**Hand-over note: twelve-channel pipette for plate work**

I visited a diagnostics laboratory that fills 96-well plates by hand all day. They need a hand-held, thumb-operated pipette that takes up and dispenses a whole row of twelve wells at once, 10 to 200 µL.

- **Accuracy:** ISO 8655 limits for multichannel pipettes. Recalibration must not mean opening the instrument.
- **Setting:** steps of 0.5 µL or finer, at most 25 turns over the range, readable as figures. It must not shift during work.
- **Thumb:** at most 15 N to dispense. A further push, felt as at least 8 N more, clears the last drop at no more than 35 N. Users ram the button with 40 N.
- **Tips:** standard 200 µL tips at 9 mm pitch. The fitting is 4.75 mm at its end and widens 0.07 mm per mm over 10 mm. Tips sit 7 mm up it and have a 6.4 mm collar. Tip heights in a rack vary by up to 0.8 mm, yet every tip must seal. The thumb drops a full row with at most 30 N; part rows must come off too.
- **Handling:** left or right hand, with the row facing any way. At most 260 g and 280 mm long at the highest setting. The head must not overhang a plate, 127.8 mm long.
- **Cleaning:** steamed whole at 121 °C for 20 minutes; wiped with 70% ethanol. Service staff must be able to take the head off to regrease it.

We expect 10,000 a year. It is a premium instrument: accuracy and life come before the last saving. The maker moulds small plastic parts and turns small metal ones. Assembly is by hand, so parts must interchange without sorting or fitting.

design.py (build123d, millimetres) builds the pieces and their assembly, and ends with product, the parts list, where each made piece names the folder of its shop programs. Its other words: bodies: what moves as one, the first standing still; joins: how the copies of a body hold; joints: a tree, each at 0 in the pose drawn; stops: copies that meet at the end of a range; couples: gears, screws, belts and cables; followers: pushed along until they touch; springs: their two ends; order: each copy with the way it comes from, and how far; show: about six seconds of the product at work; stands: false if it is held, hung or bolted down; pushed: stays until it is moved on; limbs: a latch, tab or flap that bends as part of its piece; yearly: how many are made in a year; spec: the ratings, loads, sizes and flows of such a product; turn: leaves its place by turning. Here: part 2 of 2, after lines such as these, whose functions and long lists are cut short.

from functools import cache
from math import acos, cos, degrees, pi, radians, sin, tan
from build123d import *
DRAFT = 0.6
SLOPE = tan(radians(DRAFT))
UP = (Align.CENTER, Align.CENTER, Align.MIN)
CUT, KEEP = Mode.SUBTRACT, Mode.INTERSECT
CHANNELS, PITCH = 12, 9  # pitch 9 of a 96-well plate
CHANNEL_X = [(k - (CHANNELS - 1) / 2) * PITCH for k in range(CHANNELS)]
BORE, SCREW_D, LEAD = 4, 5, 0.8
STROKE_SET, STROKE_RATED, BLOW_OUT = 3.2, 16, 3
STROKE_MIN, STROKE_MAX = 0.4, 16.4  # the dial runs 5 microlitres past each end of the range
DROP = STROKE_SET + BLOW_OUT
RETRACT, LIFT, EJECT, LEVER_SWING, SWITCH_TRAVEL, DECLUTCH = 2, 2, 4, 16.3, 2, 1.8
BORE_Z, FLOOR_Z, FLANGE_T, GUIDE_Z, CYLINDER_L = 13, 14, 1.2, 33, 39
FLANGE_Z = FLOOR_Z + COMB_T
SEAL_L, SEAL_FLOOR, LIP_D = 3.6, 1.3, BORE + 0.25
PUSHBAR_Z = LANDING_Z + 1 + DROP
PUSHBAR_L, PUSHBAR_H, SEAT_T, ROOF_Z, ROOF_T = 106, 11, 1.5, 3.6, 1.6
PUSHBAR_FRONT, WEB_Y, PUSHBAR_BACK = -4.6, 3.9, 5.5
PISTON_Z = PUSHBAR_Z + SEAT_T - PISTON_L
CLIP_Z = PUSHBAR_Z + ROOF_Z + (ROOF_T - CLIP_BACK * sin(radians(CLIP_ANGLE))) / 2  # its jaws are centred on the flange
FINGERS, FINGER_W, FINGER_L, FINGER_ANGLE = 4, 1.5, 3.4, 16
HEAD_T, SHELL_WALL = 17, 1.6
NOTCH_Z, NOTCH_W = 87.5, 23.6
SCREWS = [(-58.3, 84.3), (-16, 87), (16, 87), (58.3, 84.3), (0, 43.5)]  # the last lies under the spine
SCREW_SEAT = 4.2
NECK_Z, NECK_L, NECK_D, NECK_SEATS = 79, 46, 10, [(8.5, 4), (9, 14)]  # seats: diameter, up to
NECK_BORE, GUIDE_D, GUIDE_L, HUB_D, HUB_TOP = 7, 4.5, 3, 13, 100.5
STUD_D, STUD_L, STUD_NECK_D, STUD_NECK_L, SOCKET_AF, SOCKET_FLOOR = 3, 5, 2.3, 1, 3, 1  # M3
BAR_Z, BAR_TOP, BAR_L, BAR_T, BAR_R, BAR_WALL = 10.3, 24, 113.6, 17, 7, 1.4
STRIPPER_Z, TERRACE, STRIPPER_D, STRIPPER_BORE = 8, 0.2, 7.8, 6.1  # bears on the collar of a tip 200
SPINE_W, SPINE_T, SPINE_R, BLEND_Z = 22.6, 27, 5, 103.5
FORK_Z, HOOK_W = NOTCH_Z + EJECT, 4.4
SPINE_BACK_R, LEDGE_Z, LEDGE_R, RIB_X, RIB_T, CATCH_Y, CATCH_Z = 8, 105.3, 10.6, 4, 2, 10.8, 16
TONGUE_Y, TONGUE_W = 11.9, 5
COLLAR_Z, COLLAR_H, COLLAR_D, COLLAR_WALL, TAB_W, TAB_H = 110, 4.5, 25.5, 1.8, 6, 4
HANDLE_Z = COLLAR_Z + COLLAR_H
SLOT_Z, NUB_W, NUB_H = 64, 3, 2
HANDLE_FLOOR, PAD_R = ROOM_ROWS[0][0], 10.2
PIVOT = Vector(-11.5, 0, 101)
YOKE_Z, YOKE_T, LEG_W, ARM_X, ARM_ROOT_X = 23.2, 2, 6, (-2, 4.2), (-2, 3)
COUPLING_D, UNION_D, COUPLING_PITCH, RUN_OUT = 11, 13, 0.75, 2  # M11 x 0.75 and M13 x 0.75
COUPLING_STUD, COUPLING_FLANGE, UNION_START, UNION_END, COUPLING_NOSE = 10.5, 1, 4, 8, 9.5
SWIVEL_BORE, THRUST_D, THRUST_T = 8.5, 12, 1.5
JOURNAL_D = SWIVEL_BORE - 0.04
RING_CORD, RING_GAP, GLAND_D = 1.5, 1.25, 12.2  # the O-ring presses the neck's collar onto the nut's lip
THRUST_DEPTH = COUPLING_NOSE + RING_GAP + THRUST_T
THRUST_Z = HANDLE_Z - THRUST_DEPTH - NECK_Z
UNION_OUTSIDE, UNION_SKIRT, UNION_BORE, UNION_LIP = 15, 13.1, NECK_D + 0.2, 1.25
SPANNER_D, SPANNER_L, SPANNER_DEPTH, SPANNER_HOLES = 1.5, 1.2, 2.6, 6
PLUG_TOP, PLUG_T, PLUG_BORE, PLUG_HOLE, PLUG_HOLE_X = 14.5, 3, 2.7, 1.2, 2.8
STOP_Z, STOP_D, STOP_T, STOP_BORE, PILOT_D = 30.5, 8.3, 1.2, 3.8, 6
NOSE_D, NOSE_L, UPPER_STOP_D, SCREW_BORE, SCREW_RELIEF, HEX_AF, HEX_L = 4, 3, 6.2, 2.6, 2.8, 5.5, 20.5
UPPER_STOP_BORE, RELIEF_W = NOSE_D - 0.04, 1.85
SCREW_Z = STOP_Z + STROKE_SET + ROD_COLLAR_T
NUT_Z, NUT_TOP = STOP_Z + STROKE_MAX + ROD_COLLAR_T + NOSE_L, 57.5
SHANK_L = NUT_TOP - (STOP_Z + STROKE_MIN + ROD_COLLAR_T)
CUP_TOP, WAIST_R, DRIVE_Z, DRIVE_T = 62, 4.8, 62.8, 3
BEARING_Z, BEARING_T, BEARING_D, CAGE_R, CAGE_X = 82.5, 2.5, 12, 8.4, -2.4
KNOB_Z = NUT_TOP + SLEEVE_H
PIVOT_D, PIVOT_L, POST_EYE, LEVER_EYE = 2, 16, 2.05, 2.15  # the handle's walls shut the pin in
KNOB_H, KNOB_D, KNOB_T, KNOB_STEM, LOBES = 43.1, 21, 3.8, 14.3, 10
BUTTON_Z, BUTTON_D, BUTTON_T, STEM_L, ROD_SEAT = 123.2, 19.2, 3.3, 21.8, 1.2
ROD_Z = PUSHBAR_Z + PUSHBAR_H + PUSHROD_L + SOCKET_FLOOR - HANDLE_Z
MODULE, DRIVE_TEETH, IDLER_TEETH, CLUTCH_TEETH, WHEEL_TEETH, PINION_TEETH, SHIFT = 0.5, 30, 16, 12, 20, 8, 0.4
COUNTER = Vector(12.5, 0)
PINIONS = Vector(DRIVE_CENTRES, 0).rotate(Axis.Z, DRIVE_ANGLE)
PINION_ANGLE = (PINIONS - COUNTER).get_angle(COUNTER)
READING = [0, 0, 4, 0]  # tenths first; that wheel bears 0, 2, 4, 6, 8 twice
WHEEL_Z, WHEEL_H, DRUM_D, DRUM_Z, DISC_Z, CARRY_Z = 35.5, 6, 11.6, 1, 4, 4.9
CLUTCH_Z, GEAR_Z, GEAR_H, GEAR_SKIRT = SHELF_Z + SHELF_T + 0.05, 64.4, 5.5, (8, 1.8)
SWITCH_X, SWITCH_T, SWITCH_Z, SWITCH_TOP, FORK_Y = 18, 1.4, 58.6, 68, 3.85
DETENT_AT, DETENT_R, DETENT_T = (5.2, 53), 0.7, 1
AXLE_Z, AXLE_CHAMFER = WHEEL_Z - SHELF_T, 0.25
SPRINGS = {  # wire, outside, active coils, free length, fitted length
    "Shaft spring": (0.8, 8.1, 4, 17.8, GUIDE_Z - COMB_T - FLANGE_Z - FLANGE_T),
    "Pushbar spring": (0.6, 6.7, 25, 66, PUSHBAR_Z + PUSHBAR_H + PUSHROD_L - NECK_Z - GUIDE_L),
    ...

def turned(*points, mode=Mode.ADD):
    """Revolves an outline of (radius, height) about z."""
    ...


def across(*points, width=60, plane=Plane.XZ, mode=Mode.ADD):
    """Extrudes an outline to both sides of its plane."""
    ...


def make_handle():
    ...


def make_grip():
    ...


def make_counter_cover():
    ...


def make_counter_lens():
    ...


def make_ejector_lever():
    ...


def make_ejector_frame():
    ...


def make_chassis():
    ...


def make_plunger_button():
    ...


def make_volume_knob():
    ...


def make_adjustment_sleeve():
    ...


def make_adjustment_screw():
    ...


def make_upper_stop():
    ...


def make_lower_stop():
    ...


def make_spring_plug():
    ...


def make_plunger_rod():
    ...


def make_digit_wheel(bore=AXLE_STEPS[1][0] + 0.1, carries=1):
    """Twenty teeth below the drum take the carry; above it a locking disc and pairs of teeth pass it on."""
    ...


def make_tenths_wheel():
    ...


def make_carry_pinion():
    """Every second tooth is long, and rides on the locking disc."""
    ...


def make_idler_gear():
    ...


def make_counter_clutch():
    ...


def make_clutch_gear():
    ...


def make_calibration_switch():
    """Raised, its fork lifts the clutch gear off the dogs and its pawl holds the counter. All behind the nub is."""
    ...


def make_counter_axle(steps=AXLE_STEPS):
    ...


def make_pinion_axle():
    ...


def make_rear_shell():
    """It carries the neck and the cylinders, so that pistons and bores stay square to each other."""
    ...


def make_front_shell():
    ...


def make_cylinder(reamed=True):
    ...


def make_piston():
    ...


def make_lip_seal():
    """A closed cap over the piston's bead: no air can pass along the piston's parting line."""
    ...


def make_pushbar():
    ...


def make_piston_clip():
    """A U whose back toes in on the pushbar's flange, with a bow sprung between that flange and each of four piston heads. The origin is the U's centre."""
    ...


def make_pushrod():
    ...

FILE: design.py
def make_neck():
    (knurl, knurl_top), (seat, seat_top) = [(d / 2, top) for d, top in NECK_SEATS]
    with BuildPart() as p:
        turned((0, 0), (knurl - 0.3, 0), (knurl, 0.5), (knurl, knurl_top), (seat, knurl_top + 0.5), (seat, seat_top), (NECK_D / 2, seat_top), (NECK_D / 2, THRUST_Z), (0, THRUST_Z))
        with Locations((0, 0, THRUST_Z)):
            Cylinder(THRUST_D / 2, THRUST_T, align=UP)
            Cylinder(JOURNAL_D / 2, NECK_L - THRUST_Z, align=UP)
        chamfer(p.edges().sort_by(Axis.Z)[-1], 0.3)
        with Locations((0, 0, NECK_L)):
            CounterBoreHole(GUIDE_D / 2, NECK_BORE / 2, NECK_L - GUIDE_L)
    return p.part


def make_coupling():
    """Holds the chassis in the handle, and is the bearing in which the head swivels."""
    stud, union, nose, flange = COUPLING_D / 2, UNION_D / 2, THRUST_D / 2, UNION_OUTSIDE / 2
    with BuildPart() as p:
        turned((0, COUPLING_STUD), (stud - 0.5, COUPLING_STUD), (stud, COUPLING_STUD - 0.5), (stud, 0), (flange, 0), (flange, -COUPLING_FLANGE), (union, -COUPLING_FLANGE),
               (union, -UNION_END), (nose, -UNION_END - 0.5), (nose, -COUPLING_NOSE), (0, -COUPLING_NOSE))
        Hole(SWIVEL_BORE / 2)
        with Locations(*[Plane((side * union, 0, -SPANNER_DEPTH), z_dir=(side, 0, 0)) for side in (1, -1)]):  # for a pin spanner
            Hole(SPANNER_D / 2, SPANNER_L)
    return p.part


def make_coupling_nut():
    """Its rim tightens on the coupling's flange. A pin spanner reaches its holes while the ejector is held down."""
    outside, lip, end = UNION_OUTSIDE / 2, UNION_BORE / 2, -THRUST_DEPTH - UNION_LIP
    with BuildPart() as p:
        turned((outside, -COUPLING_FLANGE), (outside, end), (lip, end), (lip, -THRUST_DEPTH), (GLAND_D / 2, -THRUST_DEPTH), (GLAND_D / 2, -UNION_END - 1),
               (UNION_D / 2, -UNION_END - 1), (UNION_D / 2, -UNION_START), (UNION_SKIRT / 2, -UNION_START), (UNION_SKIRT / 2, -COUPLING_FLANGE))
        with Locations((0, 0, -SPANNER_DEPTH)):
            with PolarLocations(outside, SPANNER_HOLES, 180 / SPANNER_HOLES):
                Cylinder(SPANNER_D / 2, 4, rotation=(0, 90, 0), mode=CUT)
    return p.part


def spine_section(wall_x=0, wall_y=0):
    with BuildSketch() as s:
        x, y = SPINE_W / 2 - wall_x, SPINE_T / 2 - wall_y
        Polygon((x, -y), (x + y * SLOPE, 0), (x, y), (-x, y), (-x - y * SLOPE, 0), (-x, -y), align=None)
        fillet(s.vertices().group_by(Axis.Y)[0], SPINE_R - wall_x / 2)
        fillet(s.vertices().group_by(Axis.Y)[-1], SPINE_BACK_R - wall_x / 2)
    return s.sketch


@cache
def spine_room():
    """The hollow of the spine and the fork between its two ribbed legs, which straddle the head."""
    gap = HEAD_T / 2 + 0.2
    with BuildPart() as p:
        with BuildSketch(Plane.XY.offset(LEDGE_Z)):
            add(spine_section(1.9, 2.2))
            with GridLocations(2 * RIB_X, 2 * gap + 4, 2, 2):
                Rectangle(RIB_T + 1.6, 4, mode=CUT)
        extrude(amount=-LEDGE_Z, taper=-0.5)
        across((-gap, FORK_Z), (gap, FORK_Z), (gap + 0.9, 0), (-gap - 0.9, 0), width=SPINE_W + 4, plane=Plane.YZ)
    return p.part


@cache
def spine_mouth():
    with BuildPart() as p:
        turned((0, LEDGE_Z), (LEDGE_R, LEDGE_Z), (LEDGE_R + 0.3, LEDGE_Z + 25), (0, LEDGE_Z + 25))
        with BuildSketch(Plane((-COLLAR_D / 2, 0, COLLAR_Z - TAB_H - 0.15))):  # notch for the collar's tab
            Rectangle(10, TAB_W + 0.2)
        extrude(amount=20, taper=-DRAFT)
    return p.part


def make_ejector_spine():
    section, round_z = spine_section(), COLLAR_Z - 2
    corners = [Vector(v).normalized() * COLLAR_D / 2 + (0, 0, round_z) for v in (e @ 0 for e in section.wire().order_edges())]
    with BuildPart() as p:
        with BuildSketch(Plane.XY.offset(BAR_TOP)):
            add(section)
        extrude(amount=BLEND_Z - BAR_TOP)
        ring = Face(Wire([Edge.make_three_point_arc(a, Vector(a.X + b.X, a.Y + b.Y).normalized() * COLLAR_D / 2 + (0, 0, round_z), b) for a, b in zip(corners, corners[1:] + corners)]))
        loft([p.faces().sort_by(Axis.Z)[-1], ring])
        extrude(ring, COLLAR_Z - round_z, dir=(0, 0, 1))
        for side in (1, -1):  # the ribs end in hooks that snap into the bar
            hook = [(-2, BAR_TOP + 1), (-2, CATCH_Z - 2.5), (-0.4, CATCH_Z - 2.5), (0.5, CATCH_Z - 0.5), (0.5, CATCH_Z), (-0.05, CATCH_Z), (-0.05, BAR_TOP + 1)]
            for x in (RIB_X, -RIB_X):
                across(*[(side * (CATCH_Y + y), z) for y, z in hook], width=RIB_T, plane=Plane.YZ.offset(x))
        add([spine_room(), spine_mouth()], mode=CUT)
    return p.part


@cache
def catch_windows():
    with BuildPart() as p:
        for z, grow in ((CATCH_Z + 0.05, 0), (-4, 1.2)):
            with BuildSketch(Plane((RIB_X, CATCH_Y - 0.3 - 0.4 * grow, z))):
                Rectangle(RIB_T + 1 + 2 * grow, 1.8 + 1.2 * grow)
        loft()
        mirror(about=Plane.XZ)
        mirror(about=Plane.YZ)
    return p.part


@cache
def bar_room():
    with BuildPart() as p:
        with BuildSketch(Plane.XY.offset(BAR_Z + BAR_WALL)):
            RectangleRounded(BAR_L - 2 * BAR_WALL, BAR_T - 2 * BAR_WALL, BAR_R - BAR_WALL)
        extrude(amount=BAR_TOP, taper=-DRAFT)
        with BuildSketch(Plane.XY.offset(BAR_Z + 2)):
            RectangleRounded(SPINE_W - 4, 2 * CATCH_Y - 0.1, SPINE_R - 1)
        extrude(amount=BAR_TOP, taper=-DRAFT)
        with Locations(*[(x, 0, STRIPPER_Z) for x in CHANNEL_X]):
            Cone(STRIPPER_BORE / 2, STRIPPER_BORE / 2 + 0.06, 5, align=UP)
    return p.part


def make_stripper_bar():
    with BuildPart() as p:
        with BuildSketch(Plane.XY.offset(BAR_TOP)):
            add(spine_section(-0.3, -0.1))
        extrude(amount=BAR_Z + 3.2 - BAR_TOP, taper=DRAFT)
        extrude(p.faces().sort_by(Axis.Z)[0], 3.2, taper=28)
        fillet(p.edges().filter_by_position(Axis.Z, BAR_Z + 3, BAR_Z + 4), 3)
        with BuildPart() as trough:
            with BuildSketch(Plane.XY.offset(BAR_Z)):
                RectangleRounded(BAR_L, BAR_T, BAR_R)
            extrude(amount=BAR_TOP - BAR_Z, taper=-DRAFT)
            fillet(trough.edges().group_by(Axis.Z)[0], 1)
        for x in CHANNEL_X:  # terraced rings strip the tips in pairs, the middle first
            low = STRIPPER_Z + TERRACE * (abs(x) // PITCH)
            with BuildPart(Plane((x, 0, low))) as ring:
                Cylinder(STRIPPER_D / 2, BAR_Z + 0.5 - low, align=UP)
                fillet(ring.edges().sort_by(Axis.Z)[0], 0.3)
        for side in (1, -1):  # tongues keep a squeeze on the spine's legs from freeing the hooks
            tongue = [(-1.4, -1), (0, -1), (0, 1), (-0.45, 2.5), (-1.4, 2.5)]
            across(*[(side * (TONGUE_Y + y), BAR_TOP + z) for y, z in tongue], width=TONGUE_W, plane=Plane.YZ)
        add(bar_room(), mode=CUT)
        add(catch_windows(), mode=CUT)
    return p.part


def make_ejector_collar():
    r, under, ledge = COLLAR_D / 2, COLLAR_H - COLLAR_WALL, LEDGE_Z - COLLAR_Z - 0.05
    with BuildPart() as p:
        turned((LEDGE_R - 1.1, under), (r - 1, under), (r - 1, 0), (LEDGE_R, 0), (LEDGE_R - 0.05, ledge), (LEDGE_R + 0.5, ledge), (LEDGE_R + 0.5, ledge - 0.4),
               (LEDGE_R - 0.2, ledge - 1.8), (LEDGE_R - 1, ledge - 1.8))
        across((-HOOK_W / 2, under), (HOOK_W / 2, under), (HOOK_W / 2 - 0.2, -10), (0.2 - HOOK_W / 2, -10), mode=KEEP)  # two snap hooks
        with BuildPart():  # the tab keys it to the spine
            turned((r - COLLAR_WALL, 0.3), (r, 0.3), (r - 0.05, -TAB_H), (r - COLLAR_WALL + 0.1, -TAB_H))
            across((-TAB_W / 2, 1), (TAB_W / 2, 1), (TAB_W / 2 - 0.1, -5), (0.1 - TAB_W / 2, -5), width=r, plane=Plane.YZ.offset(-r), mode=KEEP)
        turned((r - COLLAR_WALL, 0), (r - 0.3, 0), (r, 0.3), (r - 0.1, COLLAR_H), (UNION_OUTSIDE / 2 + 0.2, COLLAR_H), (UNION_OUTSIDE / 2 + 0.2, under), (r - COLLAR_WALL - 0.1, under))
        fillet(p.edges().group_by(Axis.Z)[-1].sort_by(SortBy.RADIUS)[-1], 1.2)
    return p.part


# ---------------------------------------------------------------- springs and bought parts
def make_spring(name):  # a tube of the fitted length
    wire, outside, _, _, fitted = SPRINGS[name]
    with BuildPart() as p:
        Cylinder(outside / 2, fitted, align=UP)
        Hole(outside / 2 - wire)
    return p.part


def make_shell_screw():
    with BuildPart() as p:
        turned((0, -8), (0.6, -8), (0.9, -7.5), (0.9, 0), (1.6, 0), (1.6, 1.4), (0, 1.4))
        fillet(p.edges().sort_by(Axis.Z)[-1], 0.5)
        with BuildSketch(Plane.XY.offset(0.5)):
            Circle(0.87)
            with PolarLocations(0.9, 6):
                Circle(0.27, mode=CUT)
        extrude(amount=1, mode=CUT)
    return p.part


def make_pivot_pin():
    with BuildPart() as p:
        Cylinder(PIVOT_D / 2, PIVOT_L, align=UP)
        chamfer(p.edges().filter_by(GeomType.CIRCLE), PIVOT_D / 10)
    return p.part


def make_insert():
    with BuildPart() as p:
        turned((STUD_D / 2, 0), (STUD_D / 2 + 0.5, 0), (STUD_D / 2 + 0.5, -STUD_L), (STUD_D / 2, -STUD_L))
    return p.part


def make_friction_ring():
    with BuildPart() as p:
        Torus((SWIVEL_BORE + RING_CORD) / 2, RING_CORD / 2)
    return p.part


def handle_at(z, at=Vector()):
    return [at.X, at.Y, HANDLE_Z + z]


if __name__ == "__main__":
    cylinder, piston, seal, clip, screw = make_cylinder(), make_piston(), make_lip_seal(), make_piston_clip(), make_shell_screw()
    wheel, pinion = make_digit_wheel(), make_carry_pinion()
    spring = {name: make_spring(name) for name in SPRINGS}
    wheel_places = [Pos(handle_at(WHEEL_Z + k * WHEEL_H, COUNTER)) * Rot(Z=PINION_ANGLE + 18 + 36 * digit) for k, digit in enumerate(READING)]
    assembly = Compound(children=[
        Pos(handle_at(0)) * make_handle(),  # Handle-1
        Pos(handle_at(0)) * make_grip(),  # Grip-1
        Pos(handle_at(0)) * make_counter_cover(),  # Counter cover-1
        Pos(handle_at(0)) * make_counter_lens(),  # Counter lens-1
        Pos(handle_at(0)) * make_chassis(),  # Chassis-1
        Pos(handle_at(BUTTON_Z)) * make_plunger_button(),  # Plunger button-1
        Pos(handle_at(ROD_Z)) * make_plunger_rod(),  # Plunger rod-1
        Pos(handle_at(KNOB_Z)) * make_volume_knob(),  # Volume knob-1
        Pos(handle_at(NUT_TOP)) * make_adjustment_sleeve(),  # Adjustment sleeve-1
        Pos(handle_at(KNOB_Z)) * spring["Lock spring"],  # Lock spring-1
        Pos(handle_at(SCREW_Z)) * make_adjustment_screw(),  # Adjustment screw-1
        Pos(handle_at(SCREW_Z)) * make_upper_stop(),  # Upper stop-1
        Pos(handle_at(STOP_Z)) * make_lower_stop(),  # Lower stop-1
        Pos(handle_at(PLUG_TOP)) * spring["Return spring"],  # Return spring-1
        Pos(handle_at(PLUG_TOP)) * spring["Blow-out spring"],  # Blow-out spring-1
        Pos(handle_at(PLUG_TOP - PLUG_T)) * make_spring_plug(),  # Spring plug-1
        wheel_places[0] * make_tenths_wheel(),  # Tenths wheel-1
        *[place * wheel for place in wheel_places[1:]],  # Digit wheel
        *[Pos(handle_at(WHEEL_Z + k * WHEEL_H + DISC_Z, PINIONS)) * Rot(Z=PINION_ANGLE - 180 / PINION_TEETH) * pinion for k in range(3)],  # Carry pinion
        Pos(handle_at(CLUTCH_Z, PINIONS)) * make_idler_gear(),  # Idler gear-1
        Pos(handle_at(AXLE_Z, PINIONS)) * make_pinion_axle(),  # Pinion axle-1
        Pos(handle_at(AXLE_Z, COUNTER)) * make_counter_axle(),  # Counter axle-1
        Pos(handle_at(CLUTCH_Z, COUNTER)) * make_counter_clutch(),  # Counter clutch-1
        Pos(handle_at(GEAR_Z, COUNTER)) * make_clutch_gear(),  # Clutch gear-1
        Pos(handle_at(GEAR_Z + GEAR_H, COUNTER)) * spring["Clutch spring"],  # Clutch spring-1
        Pos(handle_at(0)) * make_calibration_switch(),  # Calibration switch-1
        Pos(PIVOT + (0, 0, HANDLE_Z)) * make_ejector_lever(),  # Ejector lever-1
        Pos(PIVOT + (0, PIVOT_L / 2, HANDLE_Z)) * Rot(X=90) * make_pivot_pin(),  # Pivot pin-1
        Pos(handle_at(0)) * make_ejector_frame(),  # Ejector frame-1
        Pos(handle_at(HANDLE_FLOOR)) * spring["Ejector spring"],  # Ejector spring-1
        Pos(Z=NOTCH_Z) * spring["Collar spring"],  # Collar spring-1
        Pos(Z=COLLAR_Z) * make_ejector_collar(),  # Ejector collar-1
        Pos() * make_ejector_spine(),  # Ejector spine-1
        Pos() * make_stripper_bar(),  # Stripper bar-1
        Pos(Z=NECK_Z) * make_neck(),  # Neck-1
        Pos(handle_at(0)) * make_coupling(),  # Coupling-1
        Pos(handle_at(0)) * make_coupling_nut(),  # Coupling nut-1
        Pos(handle_at(-COUPLING_NOSE - RING_GAP / 2)) * make_friction_ring(),  # Friction ring-1
        Pos() * make_rear_shell(),  # Rear shell-1
        Rot(Z=180) * make_front_shell(),  # Front shell-1
        *[Pos(x, -SCREW_SEAT, z) * Rot(X=90) * screw for x, z in SCREWS],  # Shell screw
        Pos(Z=PUSHBAR_Z) * make_pushbar(),  # Pushbar-1
        Pos(Z=PUSHBAR_Z + PUSHBAR_H) * make_insert(),  # Insert-1
        Pos(Z=PUSHBAR_Z + PUSHBAR_H) * make_pushrod(),  # Pushrod-1
        Pos(Z=NECK_Z + GUIDE_L) * spring["Pushbar spring"],  # Pushbar spring-1
        *[Pos(k * FINGERS * PITCH, PUSHBAR_FRONT, CLIP_Z) * clip for k in (-1, 0, 1)],  # Piston clip
        *[Pos(x, 0, PISTON_Z) * piston for x in CHANNEL_X],  # Piston
        *[Pos(x, 0, PISTON_Z - SEAL_FLOOR) * seal for x in CHANNEL_X],  # Lip seal
        *[Pos(x, 0, 0) * cylinder for x in CHANNEL_X],  # Cylinder
        *[Pos(x, 0, FLANGE_Z + FLANGE_T) * spring["Shaft spring"] for x in CHANNEL_X],  # Shaft spring
    ])

GREY, ORANGE, BLACK, WHITE, BEIGE, STEEL = "#d9dcd8 plastic", "#f8600c plastic", "#26252b plastic", "#f3f1ee plastic", "#b8a888 plastic", "stainless steel"
MADE = {
    "Handle": ("PP", GREY), "Grip": ("TPE", ORANGE), "Counter cover": ("PC", "#191a22 plastic"), "Counter lens": ("PC", "clear"), "Chassis": ("PPS-GF40", BLACK),
    "Plunger button": ("PP", GREY), "Plunger rod": ("stainless steel 17-4PH", STEEL), "Volume knob": ("PVDF", BLACK),
    "Adjustment sleeve": ("PVDF", WHITE), "Adjustment screw": ("brass C360", "nickel"), "Upper stop": ("brass C360", "nickel"),
    "Lower stop": ("stainless steel 303", STEEL), "Spring plug": ("brass C360", "nickel"),
    "Tenths wheel": ("PVDF", WHITE), "Digit wheel": ("PVDF", WHITE), "Carry pinion": ("PEEK", BEIGE),
    "Counter axle": ("stainless steel 304", STEEL), "Pinion axle": ("stainless steel 304", STEEL),
    "Idler gear": ("PEEK", BEIGE), "Counter clutch": ("PEEK", BEIGE), "Clutch gear": ("PVDF", WHITE), "Calibration switch": ("PEEK", BLACK),
    "Ejector lever": ("PP", ORANGE), "Ejector frame": ("PPS-GF40", BLACK), "Ejector collar": ("PP", BLACK), "Ejector spine": ("PP-GF30", BLACK),
    "Stripper bar": ("PP", BLACK), "Neck": ("brass C360", "nickel"), "Rear shell": ("PP-GF30", GREY), "Front shell": ("PP-GF30", GREY),
    "Coupling": ("stainless steel 303", STEEL), "Coupling nut": ("stainless steel 303", STEEL),
    "Pushbar": ("PPS-GF40", BLACK), "Pushrod": ("stainless steel 304", STEEL), "Piston clip": ("stainless spring steel 301", STEEL),
    "Piston": ("PEI", "#c8902c plastic"), "Lip seal": ("rubber EPDM", "black rubber"), "Cylinder": ("PVDF", WHITE),
    **{name: ("stainless steel 304", STEEL) for name in SPRINGS}}
pieces = {name: {"folder": name.lower().replace(" ", "_").replace("-", "_"), "material": material, "finish": finish} for name, (material, finish) in MADE.items()}


def thread(male, d, pitch, low, high):
    return {"male": male, "d": d, "pitch": pitch, "from": [0, 0, low], "to": [0, 0, high]}


pieces["Piston clip"]["flexible"] = True
pieces["Chassis"]["threads"] = [thread(False, COUPLING_D, COUPLING_PITCH, HANDLE_FLOOR, PLUG_TOP), thread(False, SCREW_D, LEAD, NUT_Z, NUT_TOP)]
pieces["Adjustment screw"]["threads"] = [thread(True, SCREW_D, LEAD, NOSE_L, SHANK_L - RELIEF_W)]
pieces["Spring plug"]["threads"] = [thread(True, COUPLING_D, COUPLING_PITCH, 0, PLUG_T)]
pieces["Coupling"]["threads"] = [thread(True, COUPLING_D, COUPLING_PITCH, RUN_OUT, COUPLING_STUD), thread(True, UNION_D, COUPLING_PITCH, -UNION_END, 0.5 - UNION_START)]
pieces["Coupling nut"]["threads"] = [thread(False, UNION_D, COUPLING_PITCH, -UNION_END - 1, -UNION_START)]
pieces["Pushrod"]["threads"] = [thread(True, STUD_D, 0.5, -STUD_L, -STUD_NECK_L)]
pieces |= {
    "Shell screw": {"bought": "thread-forming screw for plastics 1.8x8, T6 pan head, A2", "material": "stainless steel 304", "finish": STEEL, "threads": [thread(True, 1.8, -0.8, 0, -8)]},
    "Pivot pin": {"bought": "ISO2338 2x16", "material": "stainless steel 303", "finish": STEEL},
    "Insert": {"bought": "INSERT M3x5"}, "Friction ring": {"bought": "ORING 8.5x1.5", "material": "rubber EPDM"}}

EACH = range(1, CHANNELS + 1)
Z, DOWN, FRONT, SIDE = [0, 0, 1], [0, 0, -1], [0, -1, 0], [1, 0, 0]
RATED, *DIAL = [round((stroke - STROKE_SET) / LEAD * 360) for stroke in (STROKE_RATED, STROKE_MIN, STROKE_MAX)]
FULL = STROKE_MAX + BLOW_OUT


def copies(name, count=CHANNELS):
    return [f"{name}-{k + 1}" for k in range(count)]


def joint(name, kind, on, moves, at, span=None, axis=Z, **more):
    return {"name": name, "type": kind, "on": on, "moves": moves, "at": at, "axis": axis, **({"range": span} if span else {}), **more}


def seated(copy, low, high, at):
    return {"copy": copy, "from": [low, at], "to": [high, [at[0], at[1], at[2] + SPRINGS[copy.rpartition("-")[0]][4]]]}


def put(names, way=None, travel=None, **more):
    return {"put": [names] if isinstance(names, str) else names, **({"from": way, "travel": travel} if way else {}), **more}


def act(name, moves, grip, at, by, curve):
    return {"act": name, "joint": moves, "from": curve[0][0], "to": curve[-1][0], "grip": grip, "at": at, "hold": "Handle-1", "by": by, "curve": curve, "source": "worked"}


THUMB, KNOB_RIM = handle_at(BUTTON_Z + BUTTON_T), handle_at(KNOB_Z + KNOB_H - KNOB_T / 2, Vector(KNOB_D / 2, 0))
NUB, DETENTS = handle_at(SLOT_Z - SWITCH_TRAVEL / 2, Vector(SWITCH_X + 4, 0)), {"rear detent": 1, "front detent": -1}
RETURNS, SEALS = ["Return spring-1", "Pushbar spring-1"], [[f"Lip seal-{k}", f"Cylinder-{k}"] for k in EACH]

product = {
    "name": "12-channel manual pipette, 10-200 uL",
    "yearly": 10000,
    "stands": False,
    "pieces": pieces,
    "bodies": {
        "handle": ["Handle-1"],
        "knob": ["Volume knob-1", "Adjustment sleeve-1"],
        "screw": ["Adjustment screw-1", "Upper stop-1"],
        "plunger": ["Plunger rod-1", "Plunger button-1"],
        "lower stop": ["Lower stop-1"],
        "tenths": ["Counter axle-1", "Tenths wheel-1", "Counter clutch-1", "Clutch spring-1"],
        "clutch gear": ["Clutch gear-1"],
        "idler": ["Idler gear-1"],
        "switch": ["Calibration switch-1"],
        **{f"pinion {k}": [f"Carry pinion-{k}"] for k in (1, 2, 3)},
        **{f"wheel {k}": [f"Digit wheel-{k}"] for k in (1, 2, 3)},
        "lever": ["Ejector lever-1"],
        "ejector frame": ["Ejector frame-1"],
        "head": ["Rear shell-1", "Front shell-1", "Neck-1", *copies("Shell screw", len(SCREWS)), *copies("Shaft spring"), "Pushbar spring-1", "Collar spring-1"],
        "ejector": ["Ejector collar-1", "Ejector spine-1", "Stripper bar-1"],
        "pistons": ["Pushbar-1", "Insert-1", "Pushrod-1", *copies("Piston clip", 3), *copies("Piston"), *copies("Lip seal")],
        **{f"cone {k}": [f"Cylinder-{k}"] for k in EACH}},
    "joins": [
        ["Grip-1", "Handle-1", "overmould"], ["Counter cover-1", "Handle-1", "snap"], ["Counter lens-1", "Counter cover-1", "weld"],
        ["Pinion axle-1", "Chassis-1", "press"],
        ["Volume knob-1", "Adjustment sleeve-1", "snap"], ["Plunger button-1", "Plunger rod-1", "press"],
        ["Upper stop-1", "Adjustment screw-1", "press"],  # with retaining compound as well
        ["Tenths wheel-1", "Counter axle-1", "press"], ["Counter clutch-1", "Counter axle-1", "press"],
        ["Ejector collar-1", "Ejector spine-1", "snap"], ["Stripper bar-1", "Ejector spine-1", "snap"],
        ["Insert-1", "Pushbar-1", "press"], ["Neck-1", "Rear shell-1", "press"],  # melted in
        *[[clip, "Pushbar-1", "clamp"] for clip in copies("Piston clip", 3)],  # the front shell also shuts them in
        *[[f"Lip seal-{k}", f"Piston-{k}", "snap"] for k in EACH]],  # stretched over the bead
    "joints": [
        joint("knob", "turn-slide", "handle", "knob", handle_at(BEARING_Z), {"slide": [0, LIFT], "turn": DIAL}, after={"knob.slide": LIFT}, holds_by=["Volume knob-1", "Chassis-1"]),
        joint("volume", "screw", "handle", "screw", handle_at(NUT_TOP), DIAL, pitch=LEAD),
        joint("plunger", "slide", "screw", "plunger", handle_at(NUT_TOP), [-FULL, 0], after={"knob.turn": DIAL[1]}),  # shorter at lower settings
        joint("blow-out", "slide", "handle", "lower stop", handle_at(STOP_Z), [-BLOW_OUT, 0]),
        joint("idler", "hinge", "handle", "idler", handle_at(CLUTCH_Z, PINIONS)),
        joint("tenths", "hinge", "handle", "tenths", handle_at(WHEEL_Z, COUNTER)),
        joint("switch", "slide", "handle", "switch", NUB, [0, SWITCH_TRAVEL], holds_by=["Calibration switch-1", "Handle-1"]),
        joint("calibrate", "slide", "tenths", "clutch gear", handle_at(GEAR_Z, COUNTER), [0, DECLUTCH]),
        *[joint(f"carry {k}", "hinge", "handle", f"pinion {k}", handle_at(WHEEL_Z + k * WHEEL_H, PINIONS)) for k in (1, 2, 3)],
        *[joint(f"digit {k}", "hinge", "handle", f"wheel {k}", handle_at(WHEEL_Z + k * WHEEL_H, COUNTER)) for k in (1, 2, 3)],
        joint("lever", "hinge", "handle", "lever", handle_at(PIVOT.Z, PIVOT), [0, LEVER_SWING], [0, 1, 0]),
        joint("ejector frame", "slide", "handle", "ejector frame", handle_at(YOKE_Z), [-EJECT, 0]),
        joint("swivel", "hinge", "handle", "head", handle_at(0), holds_by=["Friction ring-1", "Neck-1"]),
        joint("ejector", "slide", "head", "ejector", [0, 0, COLLAR_Z], [-EJECT, 0]),
        joint("pistons", "slide", "head", "pistons", [0, 0, NECK_Z], [-DROP, FULL - DROP]),
        *[joint(f"cone {k}", "slide", "head", f"cone {k}", [x, 0, FLANGE_Z], [0, RETRACT]) for k, x in zip(EACH, CHANNEL_X)]],
    "couples": [
        {"follows": "volume", "drive": "knob.turn", "ratio": 1, "between": ["Adjustment screw-1", "Adjustment sleeve-1"]},
        {"follows": "idler", "drive": "knob.turn", "ratio": -DRIVE_TEETH / PINION_TEETH, "between": ["Idler gear-1", "Adjustment sleeve-1"]},
        {"follows": "tenths", "drive": "idler", "ratio": -IDLER_TEETH / CLUTCH_TEETH, "between": ["Clutch gear-1", "Idler gear-1"]}],
    "limbs": [{"name": name, "of": "Calibration switch-1", "box": [[SWITCH_X - 0.1, side * DETENT_AT[0] - 1, DETENT_AT[1] - 1], [SWITCH_X + 2, side * DETENT_AT[0] + 1, SWITCH_Z - 0.1]],
               "at": handle_at(SWITCH_Z, Vector(SWITCH_X, side * DETENT_AT[0])), "axis": [-side, 0, 0], "range": [0, 4]} for name, side in DETENTS.items()],
    "followers": [
        {"joint": "calibrate", "between": ["Clutch gear-1", "Calibration switch-1"], "toward": -1},
        *[{"joint": name, "between": ["Calibration switch-1", "Handle-1"], "toward": -1} for name in DETENTS],
        {"joint": "pistons", "between": ["Pushrod-1", "Plunger rod-1"], "toward": 1},
        {"joint": "blow-out", "between": ["Lower stop-1", "Plunger rod-1"], "toward": 1},
        {"joint": "ejector frame", "between": ["Ejector frame-1", "Ejector lever-1"], "toward": 1},
        {"joint": "ejector", "between": ["Ejector collar-1", "Ejector frame-1"], "toward": 1},
        *[follower for k, lower in enumerate(["Tenths wheel-1", "Digit wheel-1", "Digit wheel-2"], 1) for follower in (
            {"joint": f"carry {k}", "between": [f"Carry pinion-{k}", lower], "pushed": True},
            {"joint": f"digit {k}", "between": [f"Digit wheel-{k}", f"Carry pinion-{k}"], "pushed": True})]],
    "stops": [
        {"joint": "knob.slide", "at": 0, "between": ["Adjustment sleeve-1", "Chassis-1"]},
        {"joint": "knob.slide", "at": LIFT, "between": ["Adjustment sleeve-1", "Chassis-1"]},
        {"joint": "volume", "at": DIAL[0], "between": ["Adjustment screw-1", "Chassis-1"]},
        {"joint": "volume", "at": DIAL[1], "between": ["Upper stop-1", "Chassis-1"]},
        {"joint": "plunger", "at": 0, "between": ["Plunger rod-1", "Upper stop-1"]},
        {"joint": "blow-out", "at": -BLOW_OUT, "between": ["Lower stop-1", "Spring plug-1"]},
        {"joint": "calibrate", "at": 0, "between": ["Clutch gear-1", "Counter clutch-1"]},
        *[{"joint": "switch", "at": at, "between": ["Calibration switch-1", "Counter cover-1"]} for at in (0, SWITCH_TRAVEL)],
        {"joint": "lever", "at": 0, "between": ["Ejector lever-1", "Chassis-1"]},
        {"joint": "ejector frame", "at": 0, "between": ["Ejector frame-1", "Chassis-1"]},
        {"joint": "ejector", "at": -EJECT, "between": ["Ejector spine-1", "Rear shell-1"]},
        *[{"joint": f"cone {k}", "at": at, "between": [f"Cylinder-{k}", "Rear shell-1"]} for k in EACH for at in (0, RETRACT)]],
    "springs": [
        seated("Lock spring-1", "knob", "handle", handle_at(KNOB_Z)),
        seated("Return spring-1", "handle", "plunger", handle_at(PLUG_TOP)),
        seated("Blow-out spring-1", "handle", "lower stop", handle_at(PLUG_TOP)),
        seated("Clutch spring-1", "clutch gear", "tenths", handle_at(GEAR_Z + GEAR_H, COUNTER)),
        seated("Ejector spring-1", "handle", "ejector frame", handle_at(HANDLE_FLOOR)),
        seated("Collar spring-1", "head", "ejector", [0, 0, NOTCH_Z]),
        seated("Pushbar spring-1", "head", "pistons", [0, 0, NECK_Z + GUIDE_L]),
        *[seated(f"Shaft spring-{k}", f"cone {k}", "head", [x, 0, FLANGE_Z + FLANGE_T]) for k, x in zip(EACH, CHANNEL_X)]],

    "order": [
        {"group": "works", "steps": [
            put("Chassis-1"),
            {"group": "sleeve", "steps": [put("Adjustment sleeve-1"), put("Lock spring-1", Z, 10)]},
            put("@sleeve", turn={"at": handle_at(NUT_TOP, Vector(WAIST_R, 0)), "axis": [0, 1, 0], "angle": 4}, path=[[0, 0, CUP_TOP - NUT_TOP + 0.2], [6, 0, 0], [0, -30, 0]]),
            put("Adjustment screw-1", Z, 75), put("Upper stop-1", DOWN, 45), put("Plunger rod-1", DOWN, 130),
            put("Lower stop-1", DOWN, 40), put(["Return spring-1", "Blow-out spring-1"], DOWN, 45), put("Spring plug-1", DOWN, 25),
            *[put(wheel, SIDE, 20) for wheel in ["Tenths wheel-1", *copies("Digit wheel", 3)]],
            put(copies("Carry pinion", 3), list((PINIONS - COUNTER).normalized()), 25), put("Idler gear-1", [0.6, 0.8, 0], 25), put("Pinion axle-1", Z, 95),
            {"group": "clutch", "steps": [put("Counter clutch-1"), put("Clutch gear-1", Z, 10)]},
            put("@clutch", path=[[1, -1.2, 0], [0, -20, 0]]), put("Clutch spring-1", Z, 60), put("Counter axle-1", Z, 95),
            put("Ejector lever-1", Z, 45), put("Pivot pin-1", FRONT, 25), put("Volume knob-1", Z, 60), put("Plunger button-1", Z, 30),
            put("Ejector frame-1", DOWN, 100), put("Ejector spring-1", DOWN, 30)]},
        {"group": "head", "steps": [
            {"group": "neck", "steps": [put("Neck-1"), put("Coupling nut-1", DOWN, 40), put("Friction ring-1", Z, 25)]},
            {"group": "pushbar", "steps": [put("Pushbar-1"), put("Insert-1", Z, 10)]},
            *[{"group": f"channel {k}", "steps": [put(f"Piston-{k}"), put(f"Lip seal-{k}", DOWN, 10), put(f"Cylinder-{k}", DOWN, 30), put(f"Shaft spring-{k}", Z, 45)]} for k in EACH],
            put("Rear shell-1"), put("@neck", Z, 25), put("@pushbar", FRONT, 25), put("Pushbar spring-1", Z, 45), put("Pushrod-1", Z, 70),
            *[put(f"@channel {k}", FRONT, 20) for k in EACH], put(copies("Piston clip", 3), FRONT, 15),
            put("Front shell-1", FRONT, 20), put(copies("Shell screw", len(SCREWS)), FRONT, 15),
            put("Ejector spine-1", Z, 115), put("Stripper bar-1", DOWN, 30), put("Collar spring-1", Z, 45), put("Ejector collar-1", Z, 30)]},
        {"group": "cover", "steps": [put("Counter lens-1"), put("Counter cover-1", SIDE, 15)]},
        put("Handle-1"), put("Grip-1", [-1, 0, 0], 45),  # the grip is moulded on
        put("@works", Z, 120), put("Coupling-1", DOWN, 25), put("Calibration switch-1", SIDE, 20), put("@cover", SIDE, 15), put("@head", DOWN, 25)],
    "show": [
        {"move": {"knob.slide": LIFT}, "seconds": 0.3}, {"move": {"knob.turn": RATED}, "seconds": 1.8}, {"move": {"knob.slide": 0}, "seconds": 0.3},
        {"move": {"plunger": -STROKE_RATED}, "seconds": 0.7}, {"move": {"plunger": 0}, "seconds": 0.8},
        {"move": {"plunger": -STROKE_RATED - BLOW_OUT}, "seconds": 0.8}, {"move": {"plunger": 0}, "seconds": 0.5},
        {"move": {"lever": LEVER_SWING}, "seconds": 0.5}, {"move": {"lever": 0}, "seconds": 0.4}],
    "spec": {
        "size": [123, None, 241], "grams": 229,
        "mates": [["Cylinder-1", "tip cone 200"], ["Cylinder-1", "pitch 9"]],
        "wetted": ["Cylinder-1", "Piston-1", "Lip seal-1"], "meets": ["water", "ethanol", "autoclave"], "range_c": [4, 121],
        "work": [{"drive": "plunger", "by": "finger", "out": "pistons", "travel": FULL, "newtons": 3},
                 {"drive": "lever", "by": "finger", "out": "ejector", "travel": EJECT, "newtons": 30}],
        "loads": [{"joint": "plunger", "newtons": 40}, {"joint": "lever", "newtons": 30}],
        "acts": [
            act("lift knob to unlock", "knob.slide", "Volume knob-1", KNOB_RIM, ["Lock spring-1"], [[0, 3.6], [LIFT, 4.7]]),
            act("volume dial", "knob.turn", "Volume knob-1", KNOB_RIM, [["Adjustment screw-1", "Chassis-1"], "Lock spring-1", *RETURNS, "grease"], [[0, 28], [10, 25], [360, 25]]),
            act("turn head", "swivel", "Front shell-1", [45, -HEAD_T / 2, 60], [["Friction ring-1", "Neck-1"], ["Coupling nut-1", "Neck-1"]], [[0, 70], [5, 60], [90, 60]]),
            {"act": "tip on", "mate": "tip 200", "grip": "Handle-1", "at": handle_at(50, Vector(4, -13.6)), "by": ["Shaft spring-1", "the tips' tapers"],
             "from": 0, "to": STRIPPER_Z, "curve": [[0, 0], [6.4, 0], [7, 66], [STRIPPER_Z, 94]], "source": "worked"},  # until the middle tips meet the bar
            act("cone retracts", "cone 1", "Cylinder-1", [CHANNEL_X[0] + 1.5, 0, 0], ["Shaft spring-1"], [[0, 5.5], [RETRACT, 10.1]]),
            act("plunger first stop", "plunger", "Plunger button-1", THUMB, [*RETURNS, *SEALS, "grease"], [[0, 8.5], [-STROKE_MAX, 12.5]]),
            act("release to draw", "plunger", "Plunger button-1", THUMB, [*RETURNS, *SEALS, "grease"], [[-STROKE_MAX, -6], [0, -2.5]]),
            act("plunger blow-out", "plunger", "Plunger button-1", THUMB, ["Blow-out spring-1", *RETURNS, *SEALS, "grease"], [[-STROKE_MAX, 12.5], [-STROKE_MAX - 0.1, 22], [-FULL, 29]]),
            act("tip eject", "lever", "Ejector lever-1", handle_at(PIVOT.Z + 2.6, Vector(19, 0)), ["Ejector spring-1", "Collar spring-1", "the tips' tapers"],
                [[0, 2.5], [3.8, 3], [4.3, 18], [9, 22], [11, 3.5], [LEVER_SWING, 4]]),
            act("raise calibration switch", "switch", "Calibration switch-1", NUB, [["Calibration switch-1", "Handle-1"], "Clutch spring-1"],
                [[0, 0], [0.3, 5], [1, 2.5], [1.7, -0.3], [SWITCH_TRAVEL, 1.4]])]},
}
